We need an electric tracked robot chassis that integrators can build on. Each one fits it out for a single customer's site; the first is a hillside fruit farm that wants crates and sprayers carried along rough tracks. Expect 60 a year. I'd like the build cost under €10,000, with no more than €10,000 spent on tooling in total.

It carries 300 kg on top. Load frames bolt down with M8 on two lines 440 mm apart, anywhere along 500 mm, and some overhang. The centre of a tall load is 250 mm above the deck. Loaded, it should climb 30 degree banks, do at least 2 km/h on the flat, get over 150 mm kerbs and keep 125 mm under its belly. It mustn't shake the fruit about more than it has to. The gates are 950 mm wide, the van takes 1,450 mm of length, and the deck can't be higher than 600 mm for hand loading. Aim for 240 kg with the battery in, because of the van's lift.

The farm already stocks a 48 V, 200 Ah battery: 530 x 375 x 240 mm, 85 kg. Use that, and give the payload 1 kW at 48 V. The chassis stays out in rain and gets hosed down, so IP65, on days up to 35 °C. If power fails on a bank it has to stay put, and we must still be able to tow it away afterwards. Someone standing beside it must always reach a stop button, whatever is loaded, and the payload's plugs must be reachable without removing covers.

# The design

**What the hillside asks**

I assume 275 kg for the robot, so 575 kg loaded. With 8% rolling resistance, a 30 degree bank needs 575 x 9.81 x (0.5 + 0.08 x 0.87) = 3,210 N. On a crest, one side's 2,820 N can rest on two wheel stations.

**Fitting battery, motors and tracks through the gate**

1. *Battery lengthwise.* The hull is 470 mm wide, with a 150 mm track each side. Turned across, the battery needs a hull of at least 534 mm. That makes the robot about 929 mm wide and leaves 11 mm a side in the gate. Lengthwise, it is 865 mm over the sprocket guards. The battery sits well forward to balance the drives.

2. *Offset motors.* Each motor with brake and encoder is 273.5 mm long. Even the widest hull that passes the gate, 555 mm, gives each side 275.5 mm, so two in-line drives leave 2 mm for each reducer. Two spur stages therefore set each motor 175.5 mm off its sprocket's axle. The left motor lies level with the axle and ahead of it, the right one ahead and up at 45 degrees, and they pass each other.

**Pulling up the bank and staying there**

3. *Motor and ratio.* A 7-tooth sprocket at 72 mm pitch has an 80.2 mm pitch radius, so each side needs 3,210 / 2 x 0.0802 = 129 Nm. A 1.5 kW, 1,500 rpm motor gives 9.55 Nm. Through 17.5:1 at 95% that is 158 Nm, at 2.6 km/h. A 0.75 kW motor would need over 28:1 and reach only 1.6 km/h.

4. *Turning on the spot.* The wheel stations lie 103 and 338 mm from the middle, 220 mm on average. With a friction of 0.6 the scrub moment is 0.6 x 5,640 x 0.22 = 745 Nm. With rolling resistance that asks about 105 Nm a side on the level.

5. *Output shaft.* Peak torque of 396 Nm pulls 4.9 kN on the track, 53 mm outside the main bearing. Bending is 262 Nm, or 99 MPa in the 30 mm 42CrMo4 shaft, and 163 MPa combined with the torque. The 6206 bearing sees about 7 kN from this pull.

6. *Holding.* A spring-applied 16 Nm brake on each motor holds 280 Nm at the sprocket; the bank pulls 113 Nm. An outside 24 V supply at the release socket opens the brakes for towing by the 20 mm eyes.

**Keeping the fruit still**

7. *Rocking middle wheels, sprung end arms.* A fixed wheel would lift the hull above it by a bump's full height. Four separate arms a side would need four shocks. Here the two middle stations share one pin and one shock and rock 15 degrees each way, so a bump under one wheel raises the pin by half. Each end wheel has its own arm and shock.

8. *Wheel stations.* Two nylon discs straddle the track's guide teeth. If one station takes a whole side, each disc carries 1,410 N, 19 mm outside the fork. That is 27 Nm, or 34 MPa in the 20 mm C45 axle. Scrubbing sideways can add 0.6 x 2,820 N at the 65 mm rim, or 110 Nm, which makes 174 MPa. Pivots run dry in PTFE-lined bushes, so nobody greases them; O-rings shield all but the outer ends of the bogie pins' bushes.

9. *Track tension and guards.* A 30 mm square bar carries the idler and slides 40 mm. An M14 rod with two nuts sets and locks it. An open sprocket would draw fingers in where the track meets it. A 4 mm aluminium plate on each rear post covers its outer side, from 60 mm ahead of the lower run-in and 120 mm ahead of the upper one.

**Taking 300 kg past a thin hull**

10. *Two frames.* The hull is 2 mm steel, enough for a sealed box. The payload goes through two S355 deck bows into uprights, outriggers and closed 3 mm side beams. With the load spread evenly, each rail's landing takes 750 N, 24 mm inside a bow's leg. That is 18 Nm, or 89 MPa across the 6 mm bow at its screw hole. If one bow takes the whole load it is 178 MPa, half the steel's yield.

11. *Slotted rails.* Two 600 mm aluminium rails, 440 mm apart, take sliding nuts anywhere. Fixed tapped holes would tie the integrator to one frame.

**Sealed, but not cooked**

12. *Heat.* At full rating the drives lose about 950 W. The skin sheds 14 W/K and a sealed air-to-air cooler 25 W/K, so the air inside runs 24 K above outside. An open fan would let the hose in.

13. *Plugs and stops.* A console on the lid rises under a window in the deck. As drawn, its tallest fitting stays 2 mm below the rails' top; whether the deck's sag and the sheets' tolerances leave it clear of an overhanging load must be worked out. Such a load can cover it, so the payload, host and release sockets sit in the tail, with a second stop button. From beside the nose that button is over a metre away, so each skirt carries one too, 92 mm below the rails' top. Water gets behind the skirts, so these two are sealed at the back as well, and their leads plug in.

14. *Payload power.* It has its own 30 A fuse and relay, fed ahead of the main contactor, so that it never loads the precharge resistor.

**Making sixty a year without moulds**

- Hull, frame and levers: laser-cut steel and sawn sections, folded and welded. Beams, uprights, bows, arms and levers are S355; the hull's sheets, the pivot bosses and the cheeks of idlers and carriers are S235.
- Cover: folded and welded 2 mm 5052 aluminium in flat facets. A moulded cover would spread a large tool over 60 a year.
- Wheels: turned from cast nylon rod, on turned aluminium hubs.
- Sprockets: sand-cast ductile iron with teeth as cast; only hub and keyway are machined.
- Gears: hobbed and case-hardened 16MnCr5. Cases: milled aluminium.
- Pivot pins: 420 stainless, hardened and ground.
- Gaskets: foam where screws lie far apart in thin sheet, solid EPDM under lamps and inlet.
- Bought: tracks, shocks, motors, brakes, encoders, bearings, motor drivers, cooler and switchgear.

**Building it up**

1. Weld hull, frames and beams; ream the pivots; coat.
2. Lower the gearboxes in, fit housings, seals and sprockets from outside, then the motors.
3. Fit carrier rollers, bogies, arms and tensioners. Draw the idlers back and work the tracks on. Screw the sprocket guards on.
4. Fit driver tray, control plate and harness: power along the left wall, signals along the right.
5. Fit the tail and nose fittings, then strap the battery down.
6. Close lid and hatch; fit the deck frame. Plug in the skirts' stop buttons while the cover still hangs above, then lower it and fit the rails.

Fuses and contactors are reached through a 280 x 120 mm hatch in the tail. A battery change is slow: rails, cover, deck frame and lid all come off.

**Against the brief**

- 300 kg payload: to be tested with a proof load; bows and axles stay below 60% of their yield in the sums above.
- M8 on two lines 440 mm apart, along 500 mm: met, 600 mm rails; above a rail's own two screws the M8 bolt must be short. How far a load may overhang is still to be worked out, along with its tipping.
- 30 degrees: partly missed. Torque is enough, but tipping limits a high load. With its centre 250 mm above the rails, the joint centre of mass is about 540 mm up and 23 mm behind the bogie pins. At 30 degrees it shifts back 312 mm, to 335 mm, and the rear axle is at 338 mm. Such loads are limited to 20 degrees. For 30 degrees the load's centre must be at most 100 mm above the rails and 100 mm further forward. An inclinometer stops the robot at the set slope. For 30 degrees the rear axle must move about 135 mm back, and sprockets, drives and tail with it, as no sprung wheel fits under a sprocket: 115 mm keep the 118 mm of margin that such a load has at 20 degrees, and 20 mm make up for an estimated 80 kg that move along. Springs and weight must be worked out again.
- 2 km/h: met, 2.6 km/h.
- 150 mm kerb: missed. The idler's axle is 239 mm up, but at the tall load's 20 degree limit the kerb's edge is still 150 / sin 20 = 439 mm ahead of the rear axle, and the joint centre of mass only 118 mm, so the robot can't tip over the edge. With a load set low and forward for 30 degrees it is 300 mm against 100 mm. Moving the axle 135 mm closes neither gap: a still lower centre, or arms that lift the tail, must be worked out and then tested.
- 125 mm clearance: met on the level, 150 mm empty and an estimated 145 mm loaded. To be tested on a 30 degree bank, where a full load nearly uses up the rear springs' travel and the floor's tail end sinks to about 125 mm.
- Shaking: to be tested.
- Width 950 mm: met, 865 mm.
- Length 1,450 mm: met, 1,305 mm with the idlers fully out. The tail's move for 30 degrees makes it about 1,440 mm, so the new layout must be checked against the van.
- Deck 600 mm: met, 542 mm.
- 240 kg: missed. I estimate 275 kg, or 190 kg with the battery out. Question to the buyer: what may the van's lift carry, and would ramps do instead? Until then it stays off the lift with its battery in.
- Farm's battery: fits as drawn, with 1.5 mm a side between its posts. Its tolerance, and the 200 A and CAN port that the design counts on, must be confirmed with the farm.
- 1 kW for the payload: met, 30 A x 48 V = 1,440 W.
- IP65 and 35 °C: to be tested. Inside air could reach 59 °C in long full-power work, and the drives are derated above 40 °C. The climbing torque that this leaves must be worked out before release.
- Holding: met by the brakes, 280 Nm against 113 Nm a side, as long as the ground grips. That takes a friction of tan 30 = 0.58, and the 0.6 above is assumed, so grip is to be tested on the farm's wet banks. Towing: to be tested.
- Stop button: met. The buttons in the tail and in both skirts lie below the deck, and stay free when a load covers the console.
- Plugs: met. The payload, host and release sockets are in the tail, below any overhanging load, with no cover to remove.
- Cost and tooling: not costed. Quotes must show each against its €10,000 before release. Sheet work, catalogue tracks and a cast sprocket serve them.

Other weak spots: a hand pushed up from under a sprocket guard can still reach the lower run-in, and one put in ahead of the guard, above the beam, the upper one, so the isolator's key comes out before anyone works there. That doesn't protect a bystander: before release the guards must reach further down over the lower run and further forward over the upper one. At its slope limit, a dead stop downhill from about 1.7 km/h could tip the loaded robot, so it goes down at half speed; with a load set forward for 30 degrees, or a high one there once the rear axle has moved, it must also go down tail first. The controller enforces both by the inclinometer. Its separate nose-down limit is still to be worked out, and there is no release without it. A full battery takes no braking energy, so long descents heat the braking resistor until its switch stops the robot. How long a descent its 500 W allow must be worked out for the farm's banks, and a larger one fitted if that is too short. One motor screw needs a hex key longer than 200 mm.

**Open points, not yet in the model that follows**

- Rear axle with sprockets, guards and drives: before release, as it changes beam, track and hull.
- A way over the kerb with 300 kg on top: before release too.
- Sprocket guards that keep hands out from below and from ahead: before release too.

design.py (build123d, millimetres) builds the pieces and their assembly, and ends with product, the parts list, where each made piece names the folder of its shop programs. Its other words: bodies: what moves as one, the first standing still; joins: how the copies of a body hold; joints: a tree, each at 0 in the pose drawn; stops: copies that meet at the end of a range; loops: pins that close a linkage; couples: gears, screws, belts and cables; followers: pushed along until they touch; rolls: how it runs on the floor; springs: their two ends; cables: drawn only; order: each copy with the way it comes from, and how far; show: about six seconds of the product at work; along: threaded on before the wire is fixed; carries: the load of its use; yearly: how many are made in a year; spec: the ratings, loads, sizes and flows of such a product; drives: what moves each axis; tools: tool points with their payload. Part 1 of 4:

FILE: design.py
"""Tracked robot chassis, 300 kg class. The nose points to -y, the left track runs at +x, and y = 0 lies at the bogie pins."""

import math
from contextlib import contextmanager
from functools import cache

from build123d import *


# ---- Hull
HULL_W, WALL = 470, 2
NOSE_Y, TAIL_Y, FLOOR_Z, HULL_TOP = -570, 602, 150, 456
HULL_LINE = [(NOSE_Y, HULL_TOP), (NOSE_Y, 193), (-510, FLOOR_Z), (545, FLOOR_Z), (TAIL_Y, 372), (TAIL_Y, HULL_TOP)]  # outer face: y, z
SIDE_X, INNER_X, INNER_Z = HULL_W / 2, HULL_W / 2 - WALL, FLOOR_Z + WALL
STATIONS = (-195, 297)  # y of the two frames that carry the beams and the deck
RIM_W, RIM_T = 20, 5  # flat bar round the opening
LID_T, LID_LIP, LID_GAP = 2, 12, 1.5  # inner lid, with a lip outside each wall
FOAM_T, FOAM_GAP, LID_SPACER_D = 6, 4, 10  # closed-cell foam, free and as fitted
SPACER_GRIP = 0.4  # a foam gasket's holes are this much smaller than its spacers
LID_X = INNER_X - RIM_W / 2
LID_Y = (NOSE_Y + WALL + RIM_W / 2, TAIL_Y - WALL - RIM_W / 2)
LID_ROWS = [LID_Y[0] + (LID_Y[1] - LID_Y[0]) * k / 6 for k in range(7)]
LID_END_X, SIDE_RIM_L = (-135, -45, 45, 135), TAIL_Y - NOSE_Y - 2 * WALL
BEARER_W, BEARER_H, BEARER_T, BEARER_R = 40, 20, 2, 3  # box sections across the floor
REAR_BEARER_Y = 275
DECK_Z = INNER_Z + BEARER_H  # battery and trays stand at this height
UPRIGHT_W, UPRIGHT_T, UPRIGHT_TOP, UPRIGHT_LEAD = 64, 6, 448, (3, 30)  # the bevel that leads the deck bow on: length, degrees
BOW_W, BOW_T, BOW_R, BOW_FOOT, BOW_NECK, BOW_GAP = 40, 6, 10, 380, 485, 0.2  # the gap leaves room for the coat
BOW_X = SIDE_X + UPRIGHT_T + BOW_GAP
BOW_SCREWS = [(y, z) for y in (-8, 8) for z in (388, 399)] + [(y, 436) for y in (-24, -8, 8, 24)]  # the top row is behind the skirt
OUTRIGGER_W, OUTRIGGER_H, OUTRIGGER_T, OUTRIGGER_R, OUTRIGGER_Z, OUTRIGGER_VENT = 40, 20, 2, 3, 188, 10
OUTRIGGER_X = SIDE_X + UPRIGHT_T
GUSSET_T, GUSSET_TOP, LASHING_HOLE = 5, 320, (20, (24, 34))  # diameter and place of a hole for a lashing hook
KNEE_LOW = 163  # a knee under each outrigger carries the gusset on down the beam's flank
TOW_EYE, TOW_EYE_R, TOW_HOLE = (587, 225), 21, 20  # each drive doubler ends in an eye for a shackle
CLIP_Y, CLIP_Z, CLIP_T = (-238, -157), 256, 2
STUD_Y = 130  # a third cable clip sits on a flush self-clinching stud

# ---- Cover: the corners of its inner face
COVER_T, COVER_X, COVER_Z, SKIRT_Z = 2, 332, 520, 395  # aluminium sheet
BROW = Vector(276, -477, COVER_Z)
SHOULDER, HIP = Vector(COVER_X, -200, COVER_Z), Vector(COVER_X, 305, COVER_Z)
CREST, HEEL = Vector(255, 581, COVER_Z), Vector(COVER_X, 632, SKIRT_Z)
JAW = Vector(COVER_X, -489, 433)
PEAK_Y, PEAK_Z, HAUNCH_Z = -603, 449, 461
FACET_WAY = (JAW - BROW).cross(SHOULDER - BROW).normalized()
PEAK = Vector(BROW.X - (FACET_WAY.Y * (PEAK_Y - BROW.Y) + FACET_WAY.Z * (PEAK_Z - BROW.Z)) / FACET_WAY.X, PEAK_Y, PEAK_Z)  # the visor's corner lies in the facet
HAUNCH = Vector(COVER_X, CREST.Y + (HEEL.Y - CREST.Y) * (COVER_Z - HAUNCH_Z) / (COVER_Z - SKIRT_Z), HAUNCH_Z)
CHEEK_WAY = Vector(PEAK.X - JAW.X, PEAK.Y - JAW.Y, 0).normalized()
CHEEK_OUT = Vector(-CHEEK_WAY.Y, CHEEK_WAY.X, 0)
CHEEK_EDGE = [(116, 442), (77, 428), (62, SKIRT_Z)]  # front edge: distance from the crease, z
CHEEK_HOLE, SKIRT_HOLE_Z, SKIRT_HOLE_D = 54, 408, 12
SIDE_STOP_AT, SIDE_STOP_DEPTH = (-300, 450), 38  # y and z of the stop button in each skirt, which stays free under any load
CUP_D, CUP_FLOOR, STAY_L, STAY_STUD = 18, 2, 80, 8  # the cover's screws sit behind the skirt
CUP_L = COVER_X - BOW_X - BOW_T - STAY_L
PROP_D, PROP_SQUEEZE = 25, 1  # rubber props on the lid carry the deck's nose and tail
PROP_SPOTS = [(x, y) for x in (-197, 197) for y in (-455, 560)]
EDGE_BREAK = 0.3  # brushed onto the free edges of the outer sheets and rails that are too large for the tumbler
BRACKET_T, BRACKET_SWEEP, BRACKET_FOOT, BRACKET_FLANGE = 3, 21, 28, 21
BRACKET_LOW, BRACKET_SHOULDER, BRACKET_TOP = 381, 429, 446
BRACKET_STEP, BRACKET_STEP_LEAN, BRACKET_STEP_R = (41, 436), 1, 5  # foot of the step in its top edge: distance along the front, z
TAB_W, TAB_H, TAB_REACH = 16, 24, 18
TAB_SLOT, TAB_GAP = 8, 0.2  # the gap to the bracket leaves room for the coats
RAIL_W, RAIL_H, RAIL_L, RAIL_X, RAIL_SLOT, RAIL_FLOOR = 30, 20, 600, 220, 8, 4  # slot 8 for M6 and M8 sliding nuts
RAIL_Y, RAIL_SEAT = sum(STATIONS) / 2 - 3, 11
STRINGER_W, STRINGER_H, STRINGER_T, STRINGER_R = 30, 20, 2, 3  # box section under each rail
STRINGER_L = STATIONS[1] - STATIONS[0] - BOW_W

# ---- Front and rear fittings
LAMP_X, LAMP_Z, LAMP_SIDE, LAMP_PITCH, LAMP_T = 172, 388, 82, 66, 2
LENS_D, LAMP_D, LAMP_SCREWS = 31, 52, 42
HOOD_D, HOOD_T, HOOD_L, HOOD_PEAK, HOOD_SPAN = 76, 1.5, 27, 29, 92  # the peak spans 92 degrees to each side
BEZEL_Z, BEZEL_SIZE, BEZEL_PITCH, BEZEL_T = 284, (156, 118), (145, 107), 2.5
BEZEL_RIM, BEZEL_RISE, BEZEL_BOX, BEZEL_POCKET, BEZEL_DEPTH, BEZEL_BACK = (130, 92), 15, (118, 86), (110, 78), 18, 6
BEZEL_RADII = (4, 3, 4, 5.5)  # corners of flange, rim, box and recess; the cutter leaves those of the recess round
INLET_SIDE, INLET_PITCH, INLET_D = 70, 55, 46
FLAP_HINGE, FLAP_KNUCKLE = (32, 14), 30  # y and z of the hinge of the inlet's flap, and its length
CAMERA_AT = (-93, 420)
SEAL_T, SEAL_GAP = 1, 0.8  # flat gaskets under lamps, inlet and panel fittings, free and as fitted
BEZEL_SEAL_T, BEZEL_SEAL_GAP, BEZEL_SPACER_D = 2, 1.2, 7  # closed-cell foam, free and as fitted on its spacers
PANEL_HOLE = 22.3  # IEC 60947-5-1 panel hole
# x and height up the sloping tail of what is fitted there
TAIL_SPOTS = {"Isolator": [(0, 202)], "Turn lamp": [(-190, 202), (190, 202)], "Radar probe": [(-90, 202), (90, 202)], "Breather": [(-155, 202)], "Payload socket": [(-50, 202)], "Signal socket": [(50, 202)], "Release socket": [(-125, 202)],
              "Stop body": [(140, 202)]}  # this second stop button stays in reach when a long load covers the console
HATCH, HATCH_AT, HATCH_EDGE, HATCH_T = (280, 120), 95, 18, 3  # opening in the tail that leads to fuses, contactors and board
HATCH_SCREWS = [((HATCH[0] + HATCH_EDGE) * x / 6, (HATCH[1] + HATCH_EDGE) * y / 2) for x in (-3, -1, 1, 3) for y in (-1, 0, 1) if y or abs(x) == 3]
THICK_SEAL_T, THICK_SEAL_GAP, GASKET_SPACER_D = 4, 2.5, 8  # closed-cell foam under hatch and cooler, free and as fitted on its spacers
# The console stands on the lid under a window in the deck's tail; key and stop button rise through it, and stay under the rails' top
CONSOLE, CONSOLE_Y, CONSOLE_WINDOW = (340, 70, 35), 512, (350, 80, 8)
CONSOLE_SPOTS = {"Aerial": -105, "Key switch": -60, "Stop body": 0, "Battery gauge": 60}
SMALL_FITTINGS = ("Signal socket", "Release socket", "Aerial", "Breather", "Cable gland")  # on M16 threads

# ---- Running gear; sizes across it are from the track's middle plane
TRACK_X, TRACK_W, TRACK_PITCH, LINKS = 345, 150, 72, 37
BAND_T, CORD, LUG_H, GUIDE_H, BAR_H = 18, 11.5, 14, 26, 2  # CORD: depth of the pitch line under the wheel path
PANEL_DEPTH = 1.5  # of the panels that are sunk between the two rows of lugs
TRACK_BOW, TRACK_BOW_R = 14, (440, 250)  # the stiff band bows out on its sloping runs, in front and behind
WHEEL_D, CARRIER_D, WHEEL_W, WHEEL_IN = 130, 110, 32, 38
WHEEL_Z = LUG_H + BAND_T + WHEEL_D / 2
PIVOT_Z, ARM_Y = 180, 240
SPROCKET_AT, IDLER_AT, CARRIER_AT = (473, 243), (-559, 239), (164, 258)
ARM_AXLE, ARM_EYE, BEAM_EYE = (98, WHEEL_Z - PIVOT_Z), (140, -76), (108, 12)  # from the arm's pivot
LEVER_AXLE, LEVER_EYE = (103, WHEEL_Z - PIVOT_Z), (70, 72)  # from the bogie pin
PLATE_T, FORK_IN, PACKING_T = 8, 27, 3
FORK_OUT = FORK_IN + PLATE_T
ARM_R, ARM_AXLE_R, ARM_TIP_R, LEVER_R, LAP_R, LAP_H = 19, 20, 10, 20, 35, 58
LAP_HOLES = [(15, 24), (25, -16)]  # pins of the welding jig
AXLE_D, AXLE_PLAY, AXLE_TAP, TUBE_D, SPACER_D = 20, 0.02, 18, 28, 26
LEAD_IN = 0.8  # chamfer at each mouth of a bore that takes a bush, an axle, a bearing or a spigot
BUMP_D, BUMP_BORE, BUMP_L, BUMP_SQUEEZE = 54, TUBE_D - 2, 2 * FORK_IN - 2, 2.5  # rubber tube, stretched over the axle tube
WHEEL_BEARING = (20, 42, 16)  # 3004-2RS
# Each bearing is pressed into an aluminium hub; four screws clamp the nylon between the hub's flange and the retainer
HUB_BORE, WHEEL_BORE, WHEEL_GRIP, HUB_SHORT = WHEEL_BEARING[1] - 0.025, 47, 0.1, 0.2
WHEEL_LIP, RETAINER_D, RETAINER_T, RETAINER_PCD, END_D, END_T = 6, 62, 3, 53, 42, 4
SUNK_D, DISC_BORE = 6.72, 8.5  # ISO 10642 M3; for M8
DISH_Z = WHEEL_LIP + WHEEL_BEARING[2]
AXLE_L = 2 * (WHEEL_IN + DISH_Z) - 1
PIN_D, PIN_PLAY, PIN_HEAD, PIN_THREAD = 15, 0.02, (22, 4), (10, 16)
PIN_RELIEF = (7.7, 1, 4)  # diameter, and its ends from the shoulder
PIN_FLAT = (6.5, 12)  # for the set screw: distance from the axis, and length
BUSH_D, BUSH_FLANGE, BUSH_LEAD, BUSH_FLOAT = 17, (23, 1), 0.6, 0.2  # PTFE-lined flanged bush 15 x 17 x 9, which runs dry
DUST_CORD, LAP_CORD = 1.5, 3.5  # O-rings that close the gaps beside each bush
DUST_GAP = BUSH_FLANGE[1] + BUSH_FLOAT
BOSS_D, BOSS_T, BOSS_TUBE, BOSS_END, BOSS_ACCESS = 42, 1.5, 28, FORK_IN - DUST_GAP, 8
# The beam is a channel that a floor closes to a box, with a rib behind each outrigger and doublers at the shocks' pins
BEAM_W, BEAM_T, BEAM_LOW, BEAM_TOP, BEAM_END = 45, 3, 151, 206, 378
BEAM_IN, BEAM_RIB_T, EYE_DOUBLER_T = BEAM_W - 2 * BEAM_T, 5, 6
BEAM_SLOT = (85, 179, 90, 19)  # y, z, length, height
BEAM_CUT = [(326, BEAM_LOW), (329, 173), (336, 180), (358, 180), (366, 190), (BEAM_END, 194)]  # the flanges are cut back for the shocks
POST_W, POST_H, POST_L, POST_END, POST_PITCH = 35, 18, 57.5, 80, 16
POST_R, POST_TAP, REAR_POST_L = 4, (12, 16), POST_END + BEAM_W / 2 - 8
POST_AT, GUIDE_POST_AT, REAR_POST_Y = (200, 163), (-362, 236), 361
GUIDE_SIDE, GUIDE_Y, BAR_SIDE, BAR_Y = 40, (-380, -312), 30, (-477, -298)
BAR_Z = BEAM_TOP + GUIDE_SIDE / 2
STOP_PIN_AT, TENSION = (-352, 221), (-12, 28)
GUIDE_R, BAR_R, GUIDE_BORE, GUIDE_SLOT = 3, 2, BAR_SIDE + 0.6, (TENSION[1] - TENSION[0] + 8, 8.6)
BAR_BORE = (20, 110)  # drilled from the head's end to save weight
HEAD_T, HEAD_H, LUG_T, LUG_R, LUG_Y = 10, 50, 12, 12, -210
ROD_D, ROD_PITCH, ROD_L, ROD_IN, ROD_Z = 14, 2, 150, 20, BEAM_TOP + 24  # a 21 mm spanner's head clears the beam
STAND_L, STAND_T, STAND_SCREWS = 92, 6, (16, 72)
EYE_D, EYE_BORE, EYE_W, SHOCK_D, SEAT_T, PISTON_T = 19, 10.03, 24, 24, 3, 6
EYE_PIN_D, EYE_PIN_PLAY, EYE_PIN_HEAD, EYE_PIN_END, EYE_CLIP = 10, 0.03, (13, 2.5), 3.5, (9.6, 1.1)  # groove of DIN 471
EYE_SPACER_D, EYE_FLOAT, EYE_DOWEL_SEAT = 16, 0.5, EYE_PIN_D - 0.03  # an arm's lower eye turns on a dowel that is pressed into both plates
# collar's face and diameter, body's end, lower seat from its eye, rebound, bump, spring wire, its outside, active coils, preload as fitted
BOGIE_SHOCK = dict(length=2 * LEVER_EYE[0], collar=36, ring=38, end=86, seat=16, rebound=4, bump=18, wire=6, outer=38, coils=5, preload=6)  # 78 N/mm
END_SHOCK = dict(length=math.dist(ARM_EYE, BEAM_EYE), collar=23, ring=47, end=52, seat=13, rebound=3, bump=19, wire=6.5, outer=45, coils=3.5, preload=5)  # 89 N/mm
BUMP_RUBBER = (9.6, 23, 18)  # grips each end shock's rod, and takes the last 8 of the stroke: bore, diameter, length
SPROCKET_TEETH, SPROCKET_W, SPROCKET_TIP, SPROCKET_RIM, SPROCKET_TURN, TOOTH_TURN = 7, 20, 83, 9, 5, 41
PITCH_R = SPROCKET_TEETH * TRACK_PITCH / (2 * math.pi)
RIM_R = PITCH_R - CORD - BAR_H
HUB_D, HUB_L, SPOKE_W, SPOKE_T, RIB_W = 66, 46, 22, 10, 8
GUARD_T, GUARD_R, GUARD_CORNER_R, GUARD_CORNERS = 4, 93, 17, (-76, 57)  # reaches no lower than the hull's floor; its front corners' heights are from the axle
GUARD_SPOTS = [(REAR_POST_Y + way * POST_PITCH / 2, BEAM_TOP + POST_H / 2) for way in (-1, 1)]  # y and z of its screws in the rear post

# ---- Track drive: two spur stages in grease; depths run inward from the wall's inner face
SLOW_M, SLOW_TEETH, FAST_M, FAST_TEETH, BACKLASH = 2, (17, 71), 1.25, (27, 113), 0.1
RATIO = SLOW_TEETH[1] / SLOW_TEETH[0] * FAST_TEETH[1] / FAST_TEETH[0]
LAY_X = SLOW_M * sum(SLOW_TEETH) / 2
MOTOR_X = LAY_X + FAST_M * sum(FAST_TEETH) / 2
DRIVE_TURN = {1: 0, -1: 135}  # the left motor lies ahead of the axle, the right one above it
CASE_R, CASE_NOSE_R, CASE_WALL, CASE_FLOOR, CASE_H, CASE_LID_T = 87, 45, 11, 15, 60, 15
CASE_SCREWS = [(x + (CASE_R - CASE_WALL / 2) * math.cos(math.radians(a)), (CASE_R - CASE_WALL / 2) * math.sin(math.radians(a))) for x, turns in ((0, (90, 150, 210, 270)), (LAY_X, (-95, -60, 60, 95))) for a in turns]
CASE_DOWELS = [(CASE_WALL / 2 - CASE_R, 0), (LAY_X / 2, CASE_R - CASE_WALL / 2)]
NOSE_SCREW, CASE_TAP, DOWEL_DEPTH, DOWEL_LEAD, PINION_HOLE = (134, 13), (13, 16), 10, 0.5, 44
DOUBLER_T, DOUBLER_TOP, DOUBLER_EDGE = 5, 340, 4  # leads the drive's load into the rear frame; the edge leaves room for its weld
FLANGE_D, FLANGE_T, FLANGE_PCD, SPIGOT_D, SPIGOT_END = 158, 10, 130, 70, 10
FLANGE_AT = -WALL - DOUBLER_T
FLANGE_RING, FLANGE_GROOVE = (145, 3), (4, 2.3)  # ISO 3601 O-ring, and its groove's width and depth
SLEEVE_RING, SLEEVE_GROOVE, SLEEVE_RING_AT = (30, 2), (2.7, 1.6), -74
FLANGE_SCREWS = [(FLANGE_PCD / 2 * math.cos(math.radians(22.5 + 45 * k)), FLANGE_PCD / 2 * math.sin(math.radians(22.5 + 45 * k))) for k in range(8)]
HOUSING_D, HOUSING_BORE, HOUSING_END = 78, 54, -81
MAIN_BEARING, LAY_BEARING, STUB_BEARING = (30, 62, 16), (17, 40, 12), (20, 42, 12)  # 6206, 6203, 6004
MAIN_AT = -51  # the main bearing's inner face
HUB_AT = INNER_X - TRACK_X + HUB_L / 2  # the sprocket's inner face
SEAL = (40, 62, 7)  # DIN 3760 AS
SHAFT_D, COLLAR_D, LAY_SEAT_D, MOTOR_SHAFT_D, TAIL_SHAFT_D = 30, 36, 22, 19, 14
SHAFT_TAP, SHAFT_END_D, SLEEVE_BORE, LAY_SEAT_END = 18, SHAFT_D - 0.01, SHAFT_D + 0.05, CASE_H - 1.1
SHAFT_CLIP, BORE_CLIP = (28.6, 1.6), (65, 2.15)  # grooves of DIN 471 and DIN 472
SLOW_HUB, SLOW_FACE, LAY_FACE = (-22, 24.5), (17.5, 41.5), (16, 43)
FAST_FACE, PINION_FACE, PINION_END = (44, 58), (42, 60), 71
FAST_HOLES, FAST_HOLE_D, FAST_HOLE_PCD = 8, 25, 85
SLOW_HOLES, SLOW_HOLE_D, SLOW_HOLE_PCD = 7, 25, 82
LID_POCKET, LID_POCKET_DEPTH, LID_POCKET_SPOTS = (144, 40), 10, [(28, way * 50) for way in (-1, 1)]  # save weight in the case's lid
# Bearing seats are m5 on shafts and M7 in case and housing, where the bearings have C3 clearance, and H7 in the lid, where they float.
SEAT_OVER, SEAT_UNDER, SEAT_SLIP, FLOAT, SPIGOT_PLAY, DOWEL_SLIP = 0.012, 0.012, 0.015, 0.2, 0.03, 0.02
KEYS = {"shaft": (8, 7, 40, 4, 3.3), "gear": (6, 6, 14, 3.5, 2.8)}  # DIN 6885 A: width, height, length, depth in shaft and in hub
SLOW_KEY_AT, SPROCKET_KEY_AT, LAY_KEY_AT, MOTOR_KEY_AT = 1, HUB_AT - HUB_L / 2 + 0.5, 51, 57
MOTOR_AT, MOTOR_L, MOTOR_SIDE, MOTOR_FLANGE_T, MOTOR_PCD, MOTOR_SPIGOT = CASE_H + CASE_LID_T, 200, 110, 12, 130, (95, 3)  # 110 mm servo flange
MOTOR_SOCKET_AT = MOTOR_L - 35
MOTOR_SCREWS = [(x * MOTOR_PCD / 8**0.5, y * MOTOR_PCD / 8**0.5) for x in (-1, 1) for y in (-1, 1)]
MOTOR_TURN = 22.5  # the two motors face each other with their flats, so that a straight key reaches all eight screws
MOTOR_TAPS = [(MOTOR_X + MOTOR_PCD / 2 * math.cos(math.radians(a + MOTOR_TURN)), MOTOR_PCD / 2 * math.sin(math.radians(a + MOTOR_TURN))) for a in (-135, -45, 45, 135)]
# Each sprocket gets 158 N m at 86 rpm, or 2.6 km/h; 30 degrees uphill with 300 kg ask 129 N m, and the brake holds 280.
MOTOR_NM, MOTOR_RPM, EFFICIENCY = 9.55, 1500, 0.95
BRAKE_D, BRAKE_L, BRAKE_PCD, BRAKE_DISC, BRAKE_HUB, BRAKE_TAP = 102, 45, 90, (78, 9), (34, 20), 13
ENCODER_D, ENCODER_L, ENCODER_PITCH = 50, 20, 62
ENCODER_RING, SET_SCREW_AT = (28, ENCODER_L + 0.5, ENCODER_L + 8.5), ENCODER_L + 4.5  # diameter and ends of the hub's collar
BRAKE_SCREWS = [(BRAKE_PCD / 2 * math.cos(math.radians(a)), BRAKE_PCD / 2 * math.sin(math.radians(a))) for a in (90, 210, 330)]

# ---- Battery and electrics
BATTERY, BATTERY_Y = (375, 530, 240), -220  # well forward, so that the robot's centre of mass lies over the bogie pins
BATTERY_SOCKETS, BATTERY_SOCKET_Z = {"plus": 150, "charge": 105, "minus": 50, "data": -140}, 285  # x on its rear face
STRAP_Y = [BATTERY_Y + way * (BATTERY[1] / 2 + FOAM_GAP - BEARER_W / 2) for way in (-1, 1)]  # a bearer lies under each
STRAP_L, STRAP_W, STRAP_T, TIE_X, TIE_L = 416, 25, 5, 197, 250
PAD, PAD_X = (40, 18), 162  # foam pads under the straps and on the stops take up the battery's tolerance
STOP_SIZE, STOP_T = (50, 40), 4
TRAY_T, TRAY_POST_D = 3, 16
TRAY_X, TRAY_Y, TRAY_WALL_TOP = 200, (58, 202), 267  # the drivers' tray; its end is folded up for the fan
TRAY_POSTS = [(x, y) for x in (-150, 150) for y in (TRAY_Y[0] + 10, TRAY_Y[1] - 10)]
DRIVER, DRIVER_X, DRIVER_Y, DRIVER_PITCH = (180, 100, 50), {1: 107, -1: -76}, sum(TRAY_Y) / 2, (168, 80)
DRIVER_SOCKETS, DRIVER_SOCKET_Y = {name: 24 * k - 60 for k, name in enumerate(("control", "encoder", "motor", "minus", "plus", "resistor"))}, 39
FAN_SIDE, FAN_T, FAN_PITCH, FAN_BORE, FAN_AT = 80, 25, 71.5, 76.4, (119, 224)  # it blows along the fins of both drivers
PLATE_W, PLATE_Y, PLATE_TOP = 296, (432, 534), 420  # the control plate stands behind the motors and faces the hatch
PLATE_POSTS = [(x, y) for x in (-100, 100) for y in (486, 524)]
# Across and up the control plate, as seen from behind, and the pitch of their two screws
UNITS = {"Main fuse": (-129, 250, 76), "Charge fuse": (-93, 250, 76), "Payload fuse": (-57, 250, 76), "Contactor": (-8, 250, 74), "Charge contactor": (45, 220, 56),
         "Payload relay": (45, 288, 50), "Converter": (107, 250, 112), "Precharge relay": (-125, 368, 50), "Inclinometer": (-85, 368, 56), "Radio receiver": (-45, 368, 62)}
BOARD, BOARD_AT, BOARD_PITCH, BOARD_LIFT = (160, 90, 1.6), (62, 368), (150, 80), 8
BOARD_HOLES = [(x * BOARD_PITCH[0] / 2, y * BOARD_PITCH[1] / 2) for x in (-1, 1) for y in (-1, 1)] + [(-5, -23), (-5, 23)]
PLUG_ROWS = {  # y of each row of sockets on the board, and the poles of each socket
    37: {"release": 2, "left brake": 2, "right brake": 2, "stop": 5, "radio stop": 2, "inlet": 2, "fan": 2, "left turn lamp": 2, "right turn lamp": 2, "left radar": 3, "right radar": 3, "gauge": 4},
    -37: {"precharge": 2, "coil": 2, "drivers": 4, "battery": 4, "host": 12, "radio": 6, "right lamp": 2, "left lamp": 2, "camera": 3},
    -13: {"tilt": 4},
    0: {"supply": 2},
}
PLUG_PITCH, PLUG_ENDS = 2.5, 4.2  # JST XH, EH and XA
COOLER, COOLER_Y, COOLER_DEPTH, COOLER_RISE, COOLER_EDGE, COOLER_T = (360, 140), 135, 140, 36, 18, 2
COOLER_STUDS = [((COOLER[0] + COOLER_EDGE) * x / 6, (COOLER[1] + COOLER_EDGE) * y / 2) for x in (-3, -1, 1, 3) for y in (-1, 1)]
RESISTOR, RESISTOR_AT, RESISTOR_PITCH, GLAND_AT = (335, 60, 30), (0, 375), 317, (190, 425)  # on top of the lid, in the air under the deck, and away from the lid's gasket
STOP_GLANDS = [(side * 190, SIDE_STOP_AT[0]) for side in (1, -1)]  # for the leads of the skirts' stop buttons
METAL_NUT_H = 4.2  # DIN 980 V: the resistor's lock nuts get hot, and have no nylon ring

CLEAR = {3: 3.4, 4: 4.5, 5: 5.5, 6: 6.6, 8: 9}  # ISO 273 clearance holes
WASHER_T = 1  # captive washers M5, and bonded seals
CLINCH = {4: (5.4, 7.9, 2), 5: (6.4, 8.7, 2), 6: (8.7, 11, 4)}  # self-clinching nuts: shank, body, height
X, Y, Z = Vector(1, 0, 0), Vector(0, 1, 0), Vector(0, 0, 1)
UP = (Align.CENTER, Align.CENTER, Align.MIN)


# ---- Sketches that several pieces use

def grid(across, along):
    return [(x * across / 2, y * along / 2) for x in (-1, 1) for y in (-1, 1)]


def facing(origin, z_dir, x_dir=None):
    return Plane(origin, x_dir=x_dir, z_dir=z_dir).location


def polar(radius, degrees):
    return Vector(radius * math.cos(math.radians(degrees)), radius * math.sin(math.radians(degrees)))


def section(*corners):
    """Half section of a round piece from its corners: diameter, z, and a chamfer if it has one."""
    spots, points = [Vector(c[0] / 2, c[1]) for c in corners], []
    for k, (corner, spot) in enumerate(zip(corners, spots)):
        neighbours = (spots[k - 1], spots[(k + 1) % len(spots)])
        points += [spot + (n - spot).normalized() * corner[2] for n in neighbours] if len(corner) > 2 else [spot]
    return Plane.XZ * Face(Wire.make_polygon(points))


def sleeve(bore, outer, low, high, edge=0.4):
    return section((bore, low, edge), (outer, low, edge), (outer, high, edge), (bore, high, edge))


def holes(d, spots, plane=Plane.XY):
    return [plane * Pos(*spot) * Face(Wire.make_circle(d / 2)) for spot in spots]


def strip(points, thickness, plane, radius=None):
    """Section of a folded sheet along its middle line; the bends' inside radius is one thickness, unless given."""
    with BuildSketch() as sketch:
        with BuildLine():
            FilletPolyline(*points, radius=(radius or thickness) + thickness / 2)
        trace(line_width=thickness)
    return plane * sketch.sketch


def inset(points, by):
    """A line of points moved to its left."""
    spots = [Vector(p) for p in points]
    lefts = [Vector(0, 0, 1).cross(b - a).normalized() for a, b in zip(spots, spots[1:])]
    return [p + (a + b) * (by / (1 + a.dot(b))) for p, a, b in zip(spots, lefts[:1] + lefts, lefts + lefts[-1:])]


def wrap(circles):
    """The outline round circles (x, y, radius) that are listed anticlockwise."""
    ways = []
    for (x0, y0, r0), (x1, y1, r1) in zip(circles, circles[1:] + circles[:1]):
        ways.append(math.degrees(math.atan2(y1 - y0, x1 - x0) - math.acos((r0 - r1) / math.dist((x0, y0), (x1, y1)))))
    edges = []
    for k, (x, y, r) in enumerate(circles):
        centre, turn, (x1, y1, r1) = Vector(x, y), (ways[k] - ways[k - 1]) % 360, circles[(k + 1) % len(circles)]
        edges.append(Edge.make_three_point_arc(*(centre + polar(r, ways[k - 1] + turn * f) for f in (0, 0.5, 1))))
        edges.append(Edge.make_line(centre + polar(r, ways[k]), Vector(x1, y1) + polar(r1, ways[k])))
    return edges


def wrapped(circles):
    return Face(Wire(wrap(circles)))


def folded(panels, thickness):
    """Panels (corners of the inner face, anticlockwise from outside) and the bends between neighbours, each as a section and its extrusion."""
    panels = [[Vector(p) for p in panel] for panel in panels]
    outs = [sum((a.cross(b) for a, b in zip(p, p[1:] + p[:1])), Vector()).normalized() for p in panels]
    result = []
    for k in range(len(panels) - 1):
        start, end = [p for p in panels[k] if p in panels[k + 1]]
        first, second = outs[k], outs[k + 1]
        middle = (first + second).normalized()
        inward = middle * (-thickness / middle.dot(first))  # from the crease to the bend's axis
        for j in (k, k + 1):
            panels[j] = [p + inward + outs[j] * thickness if p in (start, end) else p for p in panels[j]]
        inner, outer = [[start + inward + way * r for way in (first, middle, second)] for r in (thickness, 2 * thickness)]
        rim = [Edge.make_three_point_arc(*inner), Edge.make_line(inner[2], outer[2]), Edge.make_three_point_arc(*outer[::-1]), Edge.make_line(outer[0], inner[0])]
        result.append((Face(Wire(rim)), end - start))
    return result + [(Face(Wire.make_polygon(p)), out * thickness) for p, out in zip(panels, outs)]


def brushed(blank, thickness, *seams):
    """A cut sheet with its free edges broken on both faces; they stay square in the holes for fasteners, and along the corners of a seam."""
    welds = [Wire.make_polygon(seam, close=False) for seam in seams]
    with BuildPart() as sheet:
        add(blank)
        cuts = sheet.faces().filter_by(lambda face: any(abs(edge.length - thickness) < 1e-4 for edge in face.edges()))
        free = cuts.filter_by(lambda face: all(weld.distance_to(face.center()) > 2 * thickness for weld in welds))
        rims = free.edges().filter_by(lambda edge: abs(edge.length - thickness) > 1e-4)
        chamfer(rims.filter_by(lambda edge: not edge.is_closed or edge.radius > CLEAR[8] / 2), EDGE_BREAK)
    return sheet.part


def gear(module, teeth, z):
    """Involute teeth of 20 degrees, one of them centred on +x."""
    pitch = module * teeth / 2
    base, root, tip = pitch * math.cos(math.radians(20)), pitch - 1.25 * module, pitch + module

    def half(radius):
        slope = math.acos(min(base / radius, 1))
        return math.degrees((math.pi * module - BACKLASH) / (4 * pitch) + math.tan(math.radians(20)) - math.radians(20) - math.tan(slope) + slope)

    foot = max(base, root)
    radii, edges = (foot, 0.6 * foot + 0.4 * tip, tip), []
    for turn in (360 * k / teeth for k in range(teeth)):
        edges += [Edge.make_three_point_arc(*(polar(r, turn + side * half(r)) for r in radii)) for side in (-1, 1)]
        edges.append(Edge.make_three_point_arc(*(polar(tip, turn + f * half(tip)) for f in (-1, 0, 1))))
        edges.append(Edge.make_three_point_arc(polar(root, turn + half(foot)), polar(root, turn + 180 / teeth), polar(root, turn + 360 / teeth - half(foot))))
        if foot > root:
            edges += [Edge.make_line(polar(root, turn + side * half(foot)), polar(foot, turn + side * half(foot))) for side in (-1, 1)]
    return Pos(0, 0, z) * Face(Wire(edges))


def hub_keyway(key, bore):
    """Section of a hub's keyway, on +x."""
    width, reach = KEYS[key][0], bore / 2 + KEYS[key][4]
    return Face(Wire.make_polygon([(0, -width / 2), (reach, -width / 2), (reach, width / 2), (0, width / 2)]))


def key_seat(key, shaft, z):
    """Floor of a shaft's keyway, on +x."""
    return Plane((shaft / 2 - KEYS[key][3], 0, z), x_dir=(0, 0, 1), z_dir=(1, 0, 0))


def shaft_keyway(key, shaft, z):
    with BuildSketch() as sketch:
        SlotOverall(KEYS[key][2], KEYS[key][0])
    return key_seat(key, shaft, z) * sketch.sketch


def fitting_hole(d, low, high, spot=(0, 0)):
    """Section of a hole with a lead-in at both mouths, and its axis."""
    mouth = d + 2 * LEAD_IN
    return Pos(*spot) * section((0, low), (mouth, low), (d, low + LEAD_IN), (d, high - LEAD_IN), (mouth, high), (0, high)), Axis((*spot, 0), (0, 0, 1))


def mouth(d, z, way, spot=(0, 0), edge=LEAD_IN):
    """Section of the lead-in of a hole that opens toward +z or -z, and its axis."""
    return Pos(*spot) * section((0, z), (d + 2 * edge, z), (d, z - way * edge), (0, z - way * edge)), Axis((*spot, 0), (0, 0, 1))


def tapped(d, depth, z=0, way=1):
    """Corners of a blind tapped hole on the axis, from its mouth at z: the thread, the core hole under it and the drill's point."""
    core = {6: 5, 8: 6.8}[d]
    return [(d, z), (d, z + way * depth), (core, z + way * depth), (core, z + way * (depth + 4)), (0, z + way * (depth + 4 + 0.3 * core))]


# ---- Hull and cover: the folded pieces are drawn where they stand

NOSE_PLANE = Plane((0, NOSE_Y, 0), x_dir=(1, 0, 0), z_dir=(0, -1, 0))
TAIL_SLOPE = Vector(0, *HULL_LINE[4]) - Vector(0, *HULL_LINE[3])
TAIL_PLANE = Plane((0, *HULL_LINE[3]), x_dir=(-1, 0, 0), z_dir=(0, TAIL_SLOPE.Z, -TAIL_SLOPE.Y))
LAMP_SCREW_SPOTS = [(side * LAMP_X + x, LAMP_Z + z) for side in (1, -1) for x, z in grid(LAMP_PITCH, LAMP_PITCH)]
BEZEL_SCREW_SPOTS = [(x, BEZEL_Z + z) for x, z in grid(*BEZEL_PITCH)]
HATCH_SPOTS = [(x, HATCH_AT + y) for x, y in HATCH_SCREWS]
LID_TOP = HULL_TOP + FOAM_GAP + LID_T
COOLER_SPOTS = [(x, COOLER_Y + y) for x, y in COOLER_STUDS]
RESISTOR_SPOTS = [(RESISTOR_AT[0] + way * RESISTOR_PITCH / 2, RESISTOR_AT[1]) for way in (-1, 1)]
LID_SPOTS = [(x, y) for x in (-LID_X, LID_X) for y in LID_ROWS] + [(x, y) for x in LID_END_X for y in LID_Y]


def panel_hole(fitting):
    return 16.2 if fitting in SMALL_FITTINGS else PANEL_HOLE


def drive_spot(side, x, y):
    """y and z of a point of the gearbox on that side."""
    spot = Vector(x, y).rotate(Axis.Z, DRIVE_TURN[side])
    return SPROCKET_AT[0] - side * spot.X, SPROCKET_AT[1] + spot.Y


def drive_holes(side, spigot):
    """For the housing's spigot and screws, and the screw in the gearbox's nose."""
    flange = [(SPROCKET_AT[0] + y, SPROCKET_AT[1] + z) for y, z in FLANGE_SCREWS]
    return holes(spigot, [SPROCKET_AT]) + holes(CLEAR[8], flange) + holes(CLEAR[5], [drive_spot(side, *NOSE_SCREW)])


def make_hull_floor():
    """Nose, floor and tail in one folded sheet."""
    with BuildPart() as floor:
        extrude(strip(inset(HULL_LINE, WALL / 2), WALL, Plane.YZ), INNER_X, both=True)
        with BuildSketch(NOSE_PLANE):
            with Locations((LAMP_X, LAMP_Z), (-LAMP_X, LAMP_Z)):
                Circle(LAMP_D / 2 + 2)
            with Locations(*LAMP_SCREW_SPOTS, *BEZEL_SCREW_SPOTS):
                Circle(CLINCH[4][0] / 2)
            with Locations((0, BEZEL_Z)):
                RectangleRounded(BEZEL_BOX[0] + 1, BEZEL_BOX[1] + 1, BEZEL_RADII[2])
            with Locations(CAMERA_AT):
                Circle(12.2 / 2)
        extrude(amount=-WALL, mode=Mode.SUBTRACT)
        with BuildSketch(TAIL_PLANE):
            for fitting, spots in TAIL_SPOTS.items():
                with Locations(*spots):
                    Circle(panel_hole(fitting) / 2)
            with Locations((0, HATCH_AT)):
                RectangleRounded(*HATCH, 8)
            with Locations(*HATCH_SPOTS):
                Circle(CLINCH[5][0] / 2)
        extrude(amount=-WALL, mode=Mode.SUBTRACT)
    return floor.part


def side_blank(side):
    with BuildPart() as plate:
        with BuildSketch() as sketch:
            Polygon(*HULL_LINE, align=None)
            fillet(sketch.vertices().filter_by_position(Axis.Y, 0, HULL_TOP - 1), 2 * WALL)
            add(drive_holes(side, SPIGOT_D + 1), mode=Mode.SUBTRACT)
            with Locations(*[(y, CLIP_Z) for y in CLIP_Y]):
                Circle(CLEAR[5] / 2, mode=Mode.SUBTRACT)
            with Locations((STUD_Y, CLIP_Z)):
                Circle(5 / 2, mode=Mode.SUBTRACT)
        extrude(amount=WALL)
    return plate.part


def hull_side(side):
    """The edge of its outer face is the hull's corner, and is broken."""
    with BuildPart() as plate:
        add(side_blank(side))
        chamfer(plate.faces().sort_by(Axis.Z, reverse=side > 0)[0].outer_wire().edges(), EDGE_BREAK)
    return plate.part


def make_left_side():
    return hull_side(1)


def make_right_side():
    return hull_side(-1)


def rim_bar(length, screws):
    with BuildPart() as bar:
        Box(RIM_W, length, RIM_T, align=UP)
        with Locations(*[(0, y, RIM_T) for y in screws]):
            Hole(5 / 2)  # M5
    return bar.part


def make_side_rim():
    return rim_bar(SIDE_RIM_L, [y - sum(LID_Y) / 2 for y in LID_ROWS])


def make_end_rim():
    return rim_bar(2 * (INNER_X - RIM_W), LID_END_X)


def box_section(width, height, wall, radius):
    with BuildSketch() as sketch:
        RectangleRounded(width, height, radius)
        RectangleRounded(width - 2 * wall, height - 2 * wall, radius - wall, mode=Mode.SUBTRACT)
    return sketch.sketch


def make_bearer():
    with BuildPart() as bearer:
        extrude(box_section(BEARER_W, BEARER_H, BEARER_T, BEARER_R), INNER_X, both=True)
    return bearer.part


def make_battery_stop():
    with BuildPart() as stop:
        Box(*STOP_SIZE, STOP_T, align=(Align.CENTER, Align.MIN, Align.MIN))
    return stop.part


def make_tray_post():
    with BuildPart() as post:
        revolve(section((6, 0), (TRAY_POST_D, 0, 0.5), (TRAY_POST_D, BEARER_H, 0.5), (6, BEARER_H)), Axis.Z)  # M6 through
    return post.part


UPRIGHT_EDGE = UPRIGHT_T - UPRIGHT_LEAD[0] * math.tan(math.radians(UPRIGHT_LEAD[1]))


def make_upright():
    with BuildPart() as upright:
        with BuildSketch():
            with Locations((0, (INNER_Z + UPRIGHT_TOP) / 2)):
                RectangleRounded(UPRIGHT_W, UPRIGHT_TOP - INNER_Z, 3)
            with Locations(*BOW_SCREWS):
                Circle(5 / 2, mode=Mode.SUBTRACT)  # M5
            with Locations((0, SKIRT_HOLE_Z)):
                Circle(CLEAR[6] / 2, mode=Mode.SUBTRACT)  # room for the skirt stay's stud
        extrude(amount=UPRIGHT_T)
        with BuildSketch(Plane.YZ):
            Polygon((UPRIGHT_TOP, UPRIGHT_EDGE), (UPRIGHT_TOP, UPRIGHT_T), (UPRIGHT_TOP - UPRIGHT_LEAD[0], UPRIGHT_T), align=None)
        extrude(amount=UPRIGHT_W, both=True, mode=Mode.SUBTRACT)
    return upright.part


OUTRIGGER_L = TRACK_X - BEAM_W / 2 - OUTRIGGER_X


def make_outrigger():
    with BuildPart() as tube:
        extrude(box_section(OUTRIGGER_W, OUTRIGGER_H, OUTRIGGER_T, OUTRIGGER_R), OUTRIGGER_L)
        with Locations(Plane.XZ.offset(OUTRIGGER_H / 2)):
            with Locations((OUTRIGGER_VENT, OUTRIGGER_L / 2)):
                Hole(5 / 2, OUTRIGGER_T + 1)  # vent and drain
    return tube.part


def make_gusset():
    """Stands on the outrigger, and is welded to upright and beam."""
    foot, (d, spot) = OUTRIGGER_Z + OUTRIGGER_H / 2, LASHING_HOLE
    with BuildPart() as gusset:
        with BuildSketch():
            Polygon((0, 0), (OUTRIGGER_L, 0), (OUTRIGGER_L, BEAM_TOP - foot), (8, GUSSET_TOP - foot), (0, GUSSET_TOP - foot), align=None)
            with Locations(spot):
                Circle(d / 2, mode=Mode.SUBTRACT)
        extrude(amount=GUSSET_T)
    return gusset.part


def make_knee():
    """Hangs under the outrigger; it is shallow where the inner wheel comes near."""
    top = OUTRIGGER_Z - OUTRIGGER_H / 2
    with BuildPart() as knee:
        with BuildSketch():
            Polygon((0, 0), (0, INNER_Z - top), (10, INNER_Z - top), (30, KNEE_LOW - top), (OUTRIGGER_L, KNEE_LOW - top), (OUTRIGGER_L, 0), align=None)
        extrude(amount=GUSSET_T)
    return knee.part


def drive_doubler(side):
    """Butts on the rear upright, and is welded tight all round."""
    def tail(z):
        return HULL_LINE[3][0] + TAIL_SLOPE.Y * (z - FLOOR_Z) / TAIL_SLOPE.Z - DOUBLER_EDGE, z

    front, low = STATIONS[1] + UPRIGHT_W / 2, FLOOR_Z + DOUBLER_EDGE
    with BuildPart() as plate:
        with BuildSketch() as sketch:
            Polygon((front, low), tail(low), tail(DOUBLER_TOP), (front, DOUBLER_TOP), align=None)
            fillet(sketch.vertices(), DOUBLER_T)
            add(wrapped([(TOW_EYE[0] - 2 * TOW_EYE_R, TOW_EYE[1], 1.5 * TOW_EYE_R), (*TOW_EYE, TOW_EYE_R)]))
            add(holes(TOW_HOLE, [TOW_EYE]), mode=Mode.SUBTRACT)
            add(drive_holes(side, SPIGOT_D + 0.4), mode=Mode.SUBTRACT)
        extrude(amount=DOUBLER_T)
    return plate.part


def make_left_doubler():
    return drive_doubler(1)


def make_right_doubler():
    return drive_doubler(-1)


def lid_blank():
    """z = 0 is its underside."""
    x, z = SIDE_X + LID_GAP + LID_T / 2, LID_T / 2
    with BuildPart() as lid:
        extrude(strip([(-x, LID_T - LID_LIP), (-x, z), (x, z), (x, LID_T - LID_LIP)], LID_T, Plane.XZ.offset(-TAIL_Y)), TAIL_Y - NOSE_Y, (0, -1, 0))
        extrude(holes(CLEAR[5], LID_SPOTS) + holes(4, COOLER_SPOTS + RESISTOR_SPOTS) + holes(panel_hole("Cable gland"), [GLAND_AT, *STOP_GLANDS]), LID_T, mode=Mode.SUBTRACT)
        with BuildSketch():
            with Locations((0, COOLER_Y)):
                RectangleRounded(COOLER[0] + 2, COOLER[1] + 2, 4)
            with Locations((0, CONSOLE_Y)):
                RectangleRounded(CONSOLE[0] - 2 * LID_T, CONSOLE[1] - 4 * LID_T, 4)
        extrude(amount=LID_T, mode=Mode.SUBTRACT)
    return lid.part


def make_lid():
    return brushed(lid_blank(), LID_T)


def make_console():
    """A channel along x that stands on z = 0, its back up."""
    length, width, height = CONSOLE
    y, z = (width - LID_T) / 2, height - LID_T / 2
    with BuildPart() as console:
        extrude(strip([(-y, 0), (-y, z), (y, z), (y, 0)], LID_T, Plane.YZ), length / 2, both=True)
        for fitting, x in CONSOLE_SPOTS.items():
            extrude(holes(panel_hole(fitting), [(x, 0)]), height, mode=Mode.SUBTRACT)
    return console.part


def make_console_end():
    with BuildPart() as end:
        with BuildSketch() as sketch:
            Rectangle(*CONSOLE[1:], align=(Align.CENTER, Align.MIN))
            fillet(sketch.vertices().group_by(Axis.Y)[-1], 2 * LID_T)
        extrude(amount=LID_T)
    return end.part


def flange_outline(opening, edge, spots, d):
    with BuildSketch() as sketch:
        RectangleRounded(opening[0] + 2 * edge, opening[1] + 2 * edge, edge / 2)
        with Locations(*spots):
            Circle(d / 2, mode=Mode.SUBTRACT)
    return sketch.sketch


def flange_gasket(opening, edge, spots, d):
    with BuildPart() as gasket:
        extrude(flange_outline(opening, edge, spots, d), THICK_SEAL_T)
        with BuildSketch():
            RectangleRounded(opening[0] + 2, opening[1] + 2, 8)
        extrude(amount=THICK_SEAL_T, mode=Mode.SUBTRACT)
    return gasket.part


def hatch_blank():
    with BuildPart() as hatch:
        extrude(flange_outline(HATCH, HATCH_EDGE, HATCH_SCREWS, CLEAR[5]), HATCH_T)
    return hatch.part


def make_hatch():
    return brushed(hatch_blank(), HATCH_T)


def make_hatch_gasket():
    return flange_gasket(HATCH, HATCH_EDGE, HATCH_SCREWS, GASKET_SPACER_D - SPACER_GRIP)


def make_cooler_gasket():
    return flange_gasket(COOLER, COOLER_EDGE, COOLER_STUDS, GASKET_SPACER_D - SPACER_GRIP)


PROP_L = COVER_Z - LID_TOP + PROP_SQUEEZE


def make_cover_prop():
    with BuildPart() as prop:
        Cylinder(PROP_D / 2, PROP_L, align=UP)
    return prop.part


def make_lid_gasket():
    with BuildPart() as gasket:
        with BuildSketch():
            with Locations((0, (NOSE_Y + TAIL_Y) / 2)):
                RectangleRounded(HULL_W - WALL, TAIL_Y - NOSE_Y - WALL, 4)
                RectangleRounded(2 * (INNER_X - RIM_W), LID_Y[1] - LID_Y[0] - RIM_W, 4, mode=Mode.SUBTRACT)
            with Locations(*LID_SPOTS):
                Circle((LID_SPACER_D - SPACER_GRIP) / 2, mode=Mode.SUBTRACT)
        extrude(amount=FOAM_T)
    return gasket.part

def make_deck_bow():
    """Spans the lid, and takes the rails' load down into the uprights; its feet are as wide as they."""
    x, z = BOW_X + BOW_T / 2, COVER_Z - BOW_T / 2
    with BuildPart() as bow:
        extrude(strip([(-x, BOW_FOOT), (-x, z), (x, z), (x, BOW_FOOT)], BOW_T, Plane.XZ, BOW_R), UPRIGHT_W / 2, both=True)
        with BuildSketch(Plane.YZ):
            Polygon((UPRIGHT_W / 2, UPRIGHT_TOP), (UPRIGHT_W / 2, COVER_Z), (BOW_W / 2, COVER_Z), (BOW_W / 2, BOW_NECK), align=None)
            mirror(about=Plane.YZ)
        extrude(amount=2 * x, both=True, mode=Mode.SUBTRACT)
        extrude(holes(CLEAR[5], BOW_SCREWS, Plane.YZ), 2 * x, both=True, mode=Mode.SUBTRACT)
        extrude(holes(5, [(0, SKIRT_HOLE_Z)], Plane.YZ), 2 * x, both=True, mode=Mode.SUBTRACT)  # M5
        extrude(holes(6, [(RAIL_X, 0), (-RAIL_X, 0)]), COVER_Z, mode=Mode.SUBTRACT)  # M6
    return bow.part


def make_deck_stringer():
    with BuildPart() as tube:
        extrude(box_section(STRINGER_W, STRINGER_H, STRINGER_T, STRINGER_R), STRINGER_L)
    return tube.part


def across(point):
    return Vector(-point.X, point.Y, point.Z)


def cheek(distance, z):
    """A point of the skirt's front cheek, by its distance from the crease."""
    return Vector(JAW.X, JAW.Y, z) + CHEEK_WAY * distance


def cover_top_blank():
    visor = [across(PEAK), PEAK, BROW, across(BROW)]
    deck = [across(BROW), BROW, SHOULDER, HIP, CREST, across(CREST), across(HIP), across(SHOULDER)]
    tail = [across(CREST), CREST, HAUNCH, HEEL, across(HEEL), across(HAUNCH)]
    with BuildPart() as top:
        for face, way in folded([visor, deck, tail], COVER_T):
            extrude(face, way.length, way.normalized())
        extrude(holes(CLEAR[6], [(x, y) for x in (RAIL_X, -RAIL_X) for y in STATIONS], Plane.XY.offset(COVER_Z)), COVER_T, mode=Mode.SUBTRACT)
        with BuildSketch(Plane.XY.offset(COVER_Z)):
            with Locations((0, CONSOLE_Y)):
                RectangleRounded(*CONSOLE_WINDOW)
        extrude(amount=COVER_T, mode=Mode.SUBTRACT)
    return top.part


def make_cover_top():
    seam = [PEAK, BROW, SHOULDER, HIP, CREST, HAUNCH, HEEL]
    return brushed(cover_top_blank(), COVER_T, seam, [across(corner) for corner in seam])


def skirt_blank():
    foot = cheek(0, SKIRT_Z)
    with BuildPart() as skirt:
        for face, way in folded([[foot, HEEL, HAUNCH, HIP, SHOULDER, JAW], [foot, JAW, PEAK, *(cheek(*corner) for corner in CHEEK_EDGE)]], COVER_T):
            extrude(face, way.length, way.normalized())
        extrude(holes(SKIRT_HOLE_D, [(y, SKIRT_HOLE_Z) for y in STATIONS], Plane.YZ.offset(COVER_X)), COVER_T, mode=Mode.SUBTRACT)
        extrude(holes(PANEL_HOLE, [SIDE_STOP_AT], Plane.YZ.offset(COVER_X)), COVER_T, mode=Mode.SUBTRACT)
        extrude(holes(SKIRT_HOLE_D, [(0, 0)], Plane(cheek(CHEEK_HOLE, SKIRT_HOLE_Z), z_dir=CHEEK_OUT)), COVER_T, mode=Mode.SUBTRACT)
    return skirt.part


@cache
def make_left_skirt():
    return brushed(skirt_blank(), COVER_T, [PEAK, JAW, SHOULDER, HIP, HAUNCH, HEEL])


def make_right_skirt():
    return mirror(make_left_skirt(), Plane.YZ)


FRONT_FACET, REAR_FACET = [JAW, SHOULDER, BROW, PEAK], [HIP, HAUNCH, CREST]


def facet_plane(corners):
    return Plane(corners[0], x_dir=corners[1] - corners[0], z_dir=(corners[1] - corners[0]).cross(corners[2] - corners[0]))


def facet(corners):
    with BuildPart() as plate:
        with BuildSketch():
            Polygon(*[tuple(facet_plane(corners).to_local_coords(c))[:2] for c in corners], align=None)
        extrude(amount=COVER_T)
    return plate.part


def make_front_facet():
    return facet(FRONT_FACET)


def make_rear_facet():
    return facet(REAR_FACET)


def make_screw_cup():
    with BuildPart() as cup:
        revolve(section((CLEAR[5], 0), (CUP_D, 0, 1), (CUP_D, CUP_L), (SKIRT_HOLE_D, CUP_L), (SKIRT_HOLE_D, CUP_FLOOR), (CLEAR[5], CUP_FLOOR)), Axis.Z)
    return cup.part


def tab_place(side):
    """On the back of a cheek's tab, in line with the hole in the cheek: z outward, y up."""
    spot, out = cheek(CHEEK_HOLE, SKIRT_HOLE_Z) - CHEEK_OUT * TAB_REACH, CHEEK_OUT
    if side < 0:
        spot, out = across(spot), across(out)
    return facing(spot, out, Z.cross(out))


def make_cheek_tab():
    """A narrow angle that reaches in from the cheek's lower edge and turns up; its slot takes up the scatter of the two weldments."""
    low, middle = SKIRT_Z - SKIRT_HOLE_Z, COVER_T / 2
    with BuildPart() as tab:
        extrude(strip([(low + TAB_H, middle), (low + middle, middle), (low + middle, TAB_REACH)], COVER_T, Plane.YZ), TAB_W / 2, both=True)
        with BuildSketch():
            SlotOverall(TAB_SLOT, CLEAR[5])
        extrude(amount=COVER_T, mode=Mode.SUBTRACT)
    return tab.part


@cache
def make_left_bracket():
    """Closes the corner between hull and cheek: it sweeps back, its top steps down under the visor's corner, and its flange takes the cheek's tab."""
    root, sweep = Vector(SIDE_X + BRACKET_T, NOSE_Y + BRACKET_T), polar(1, BRACKET_SWEEP)
    length = ((JAW - root).dot(CHEEK_OUT) - TAB_REACH - TAB_GAP - BRACKET_T) / sweep.dot(CHEEK_OUT)

    def at(distance, z):
        return root + sweep * distance + Z * z

    low, high, fold = at(0, BRACKET_LOW), at(0, BRACKET_TOP), [at(length, z) for z in (BRACKET_LOW, BRACKET_SHOULDER)]
    crown = at(BRACKET_STEP[0] - BRACKET_STEP_LEAN, BRACKET_TOP)
    foot = [high + Y * BRACKET_FOOT, low + Y * BRACKET_FOOT, low, high]
    front = [low, *fold, at(length - BRACKET_T, BRACKET_SHOULDER), at(*BRACKET_STEP), crown, high]
    flange = [fold[0], *(corner - CHEEK_WAY * BRACKET_FLANGE for corner in fold), fold[1]]
    with BuildPart() as bracket:
        for face, way in folded([foot, front, flange], BRACKET_T):
            extrude(face, way.length, way.normalized())
        fillet(min(bracket.edges(), key=lambda edge: (edge.center() - crown).length), BRACKET_STEP_R)
        extrude(holes(CLINCH[5][0], [(0, 0)], Plane(tab_place(1)).offset(-TAB_GAP)), -BRACKET_T, mode=Mode.SUBTRACT)
    return bracket.part


def make_right_bracket():
    return mirror(make_left_bracket(), Plane.YZ)


def rail_section():
    with BuildSketch() as sketch:
        RectangleRounded(RAIL_W, RAIL_H, 1.5)
        with Locations((0, RAIL_FLOOR - RAIL_H / 2)):
            RectangleRounded(16, RAIL_H - RAIL_FLOOR - 3, 1, align=(Align.CENTER, Align.MIN), mode=Mode.SUBTRACT)
            Rectangle(RAIL_SLOT, RAIL_H, align=(Align.CENTER, Align.MIN), mode=Mode.SUBTRACT)
        with GridLocations(23, 0, 2, 1):
            RectangleRounded(3.2, 14, 1, mode=Mode.SUBTRACT)
    return sketch.sketch


def make_deck_rail():
    """Along z, its slot toward +y."""
    with BuildPart() as rail:
        extrude(rail_section(), RAIL_L / 2, both=True)
        chamfer([edge for end in rail.faces().filter_by(Axis.Z) for edge in end.outer_wire().edges()], EDGE_BREAK)
        with Locations(*[Plane((0, RAIL_H / 2, RAIL_Y - y), z_dir=(0, 1, 0)) for y in STATIONS]):
            CounterBoreHole(CLEAR[6] / 2, RAIL_SEAT / 2, RAIL_H - RAIL_FLOOR)
    return rail.part


# ---- Lamps and inlet

def lamp_plate(thickness):
    with BuildPart() as plate:
        with BuildSketch():
            RectangleRounded(LAMP_SIDE, LAMP_SIDE, 6)
            Circle(LENS_D / 2 + 0.5, mode=Mode.SUBTRACT)
            with GridLocations(LAMP_PITCH, LAMP_PITCH, 2, 2):
                Circle(CLEAR[4] / 2, mode=Mode.SUBTRACT)
            with GridLocations(LAMP_SCREWS, 0, 2, 1):
                Circle(CLEAR[3] / 2, mode=Mode.SUBTRACT)
        extrude(amount=thickness)
    return plate.part


def make_lamp_flange():
    return lamp_plate(LAMP_T)


def make_lamp_gasket():
    """Seals the flange against both the hull and the lamp's body."""
    return lamp_plate(SEAL_T)


HOOD_MID_R = (HOOD_D - HOOD_T) / 2
HOOD_CHORD = HOOD_MID_R * math.radians(HOOD_SPAN)  # half of it, in the flat
HOOD_ARC_R = (HOOD_CHORD**2 + HOOD_PEAK**2) / (2 * HOOD_PEAK)


def make_lamp_hood():
    """A rolled tube with a peak toward +y, which is an arc in the flat."""
    def edge(radius):
        turns = [HOOD_SPAN * k / 8 for k in range(-8, 9)]
        rises = [math.sqrt(HOOD_ARC_R**2 - (HOOD_MID_R * math.radians(a)) ** 2) - HOOD_ARC_R + HOOD_PEAK for a in turns]
        return Edge.make_spline([polar(radius, 90 + a) + Vector(0, 0, HOOD_L + rise) for a, rise in zip(turns, rises)])

    with BuildPart() as hood:
        revolve(section((HOOD_D - 2 * HOOD_T, 0), (HOOD_D, 0), (HOOD_D, HOOD_L + HOOD_PEAK + 1), (HOOD_D - 2 * HOOD_T, HOOD_L + HOOD_PEAK + 1)), Axis.Z)
        extrude(Face.make_surface_from_curves(edge(HOOD_D / 2 - 6), edge(HOOD_D / 2 + 4)), 2 * HOOD_PEAK, (0, 0, 1), mode=Mode.SUBTRACT)
        with BuildSketch(Plane.XY.offset(HOOD_L)):
            Polygon((0, 0), *(polar(2 * HOOD_D, a) for a in (90 + HOOD_SPAN, 270, 90 - HOOD_SPAN)), align=None)
        extrude(amount=2 * HOOD_PEAK, mode=Mode.SUBTRACT)
    return hood.part


def make_inlet_bezel():
    """Flange, raised rim and recess; z = 0 is the back of the flange."""
    with BuildPart() as bezel:
        for size, radius, height in zip((BEZEL_SIZE, BEZEL_RIM, BEZEL_BOX), BEZEL_RADII, (BEZEL_T, BEZEL_RISE, -BEZEL_DEPTH - BEZEL_BACK)):
            with BuildSketch():
                RectangleRounded(*size, radius)
            extrude(amount=height)
        with BuildSketch(Plane.XY.offset(-BEZEL_DEPTH)):
            RectangleRounded(*BEZEL_POCKET, BEZEL_RADII[3])
        extrude(amount=BEZEL_DEPTH + BEZEL_RISE, mode=Mode.SUBTRACT)
        with Locations((0, 0, BEZEL_RISE)):
            Hole(INLET_D / 2 + 0.5)
            with GridLocations(*BEZEL_PITCH, 2, 2):
                Hole(CLEAR[4] / 2)
            with GridLocations(INLET_PITCH, INLET_PITCH, 2, 2):
                Hole(4 / 2)  # M4
    return bezel.part


def make_bezel_gasket():
    with BuildPart() as gasket:
        with BuildSketch():
            RectangleRounded(*BEZEL_SIZE, BEZEL_RADII[0])
            RectangleRounded(BEZEL_BOX[0] + 1, BEZEL_BOX[1] + 1, BEZEL_RADII[2], mode=Mode.SUBTRACT)
            with GridLocations(*BEZEL_PITCH, 2, 2):
                Circle((BEZEL_SPACER_D - SPACER_GRIP) / 2, mode=Mode.SUBTRACT)
        extrude(amount=BEZEL_SEAL_T)
    return gasket.part


def inlet_outline():
    with BuildSketch() as sketch:
        RectangleRounded(INLET_SIDE, INLET_SIDE, 8)
        with GridLocations(INLET_PITCH, INLET_PITCH, 2, 2):
            Circle(CLEAR[4] / 2, mode=Mode.SUBTRACT)
    return sketch.sketch
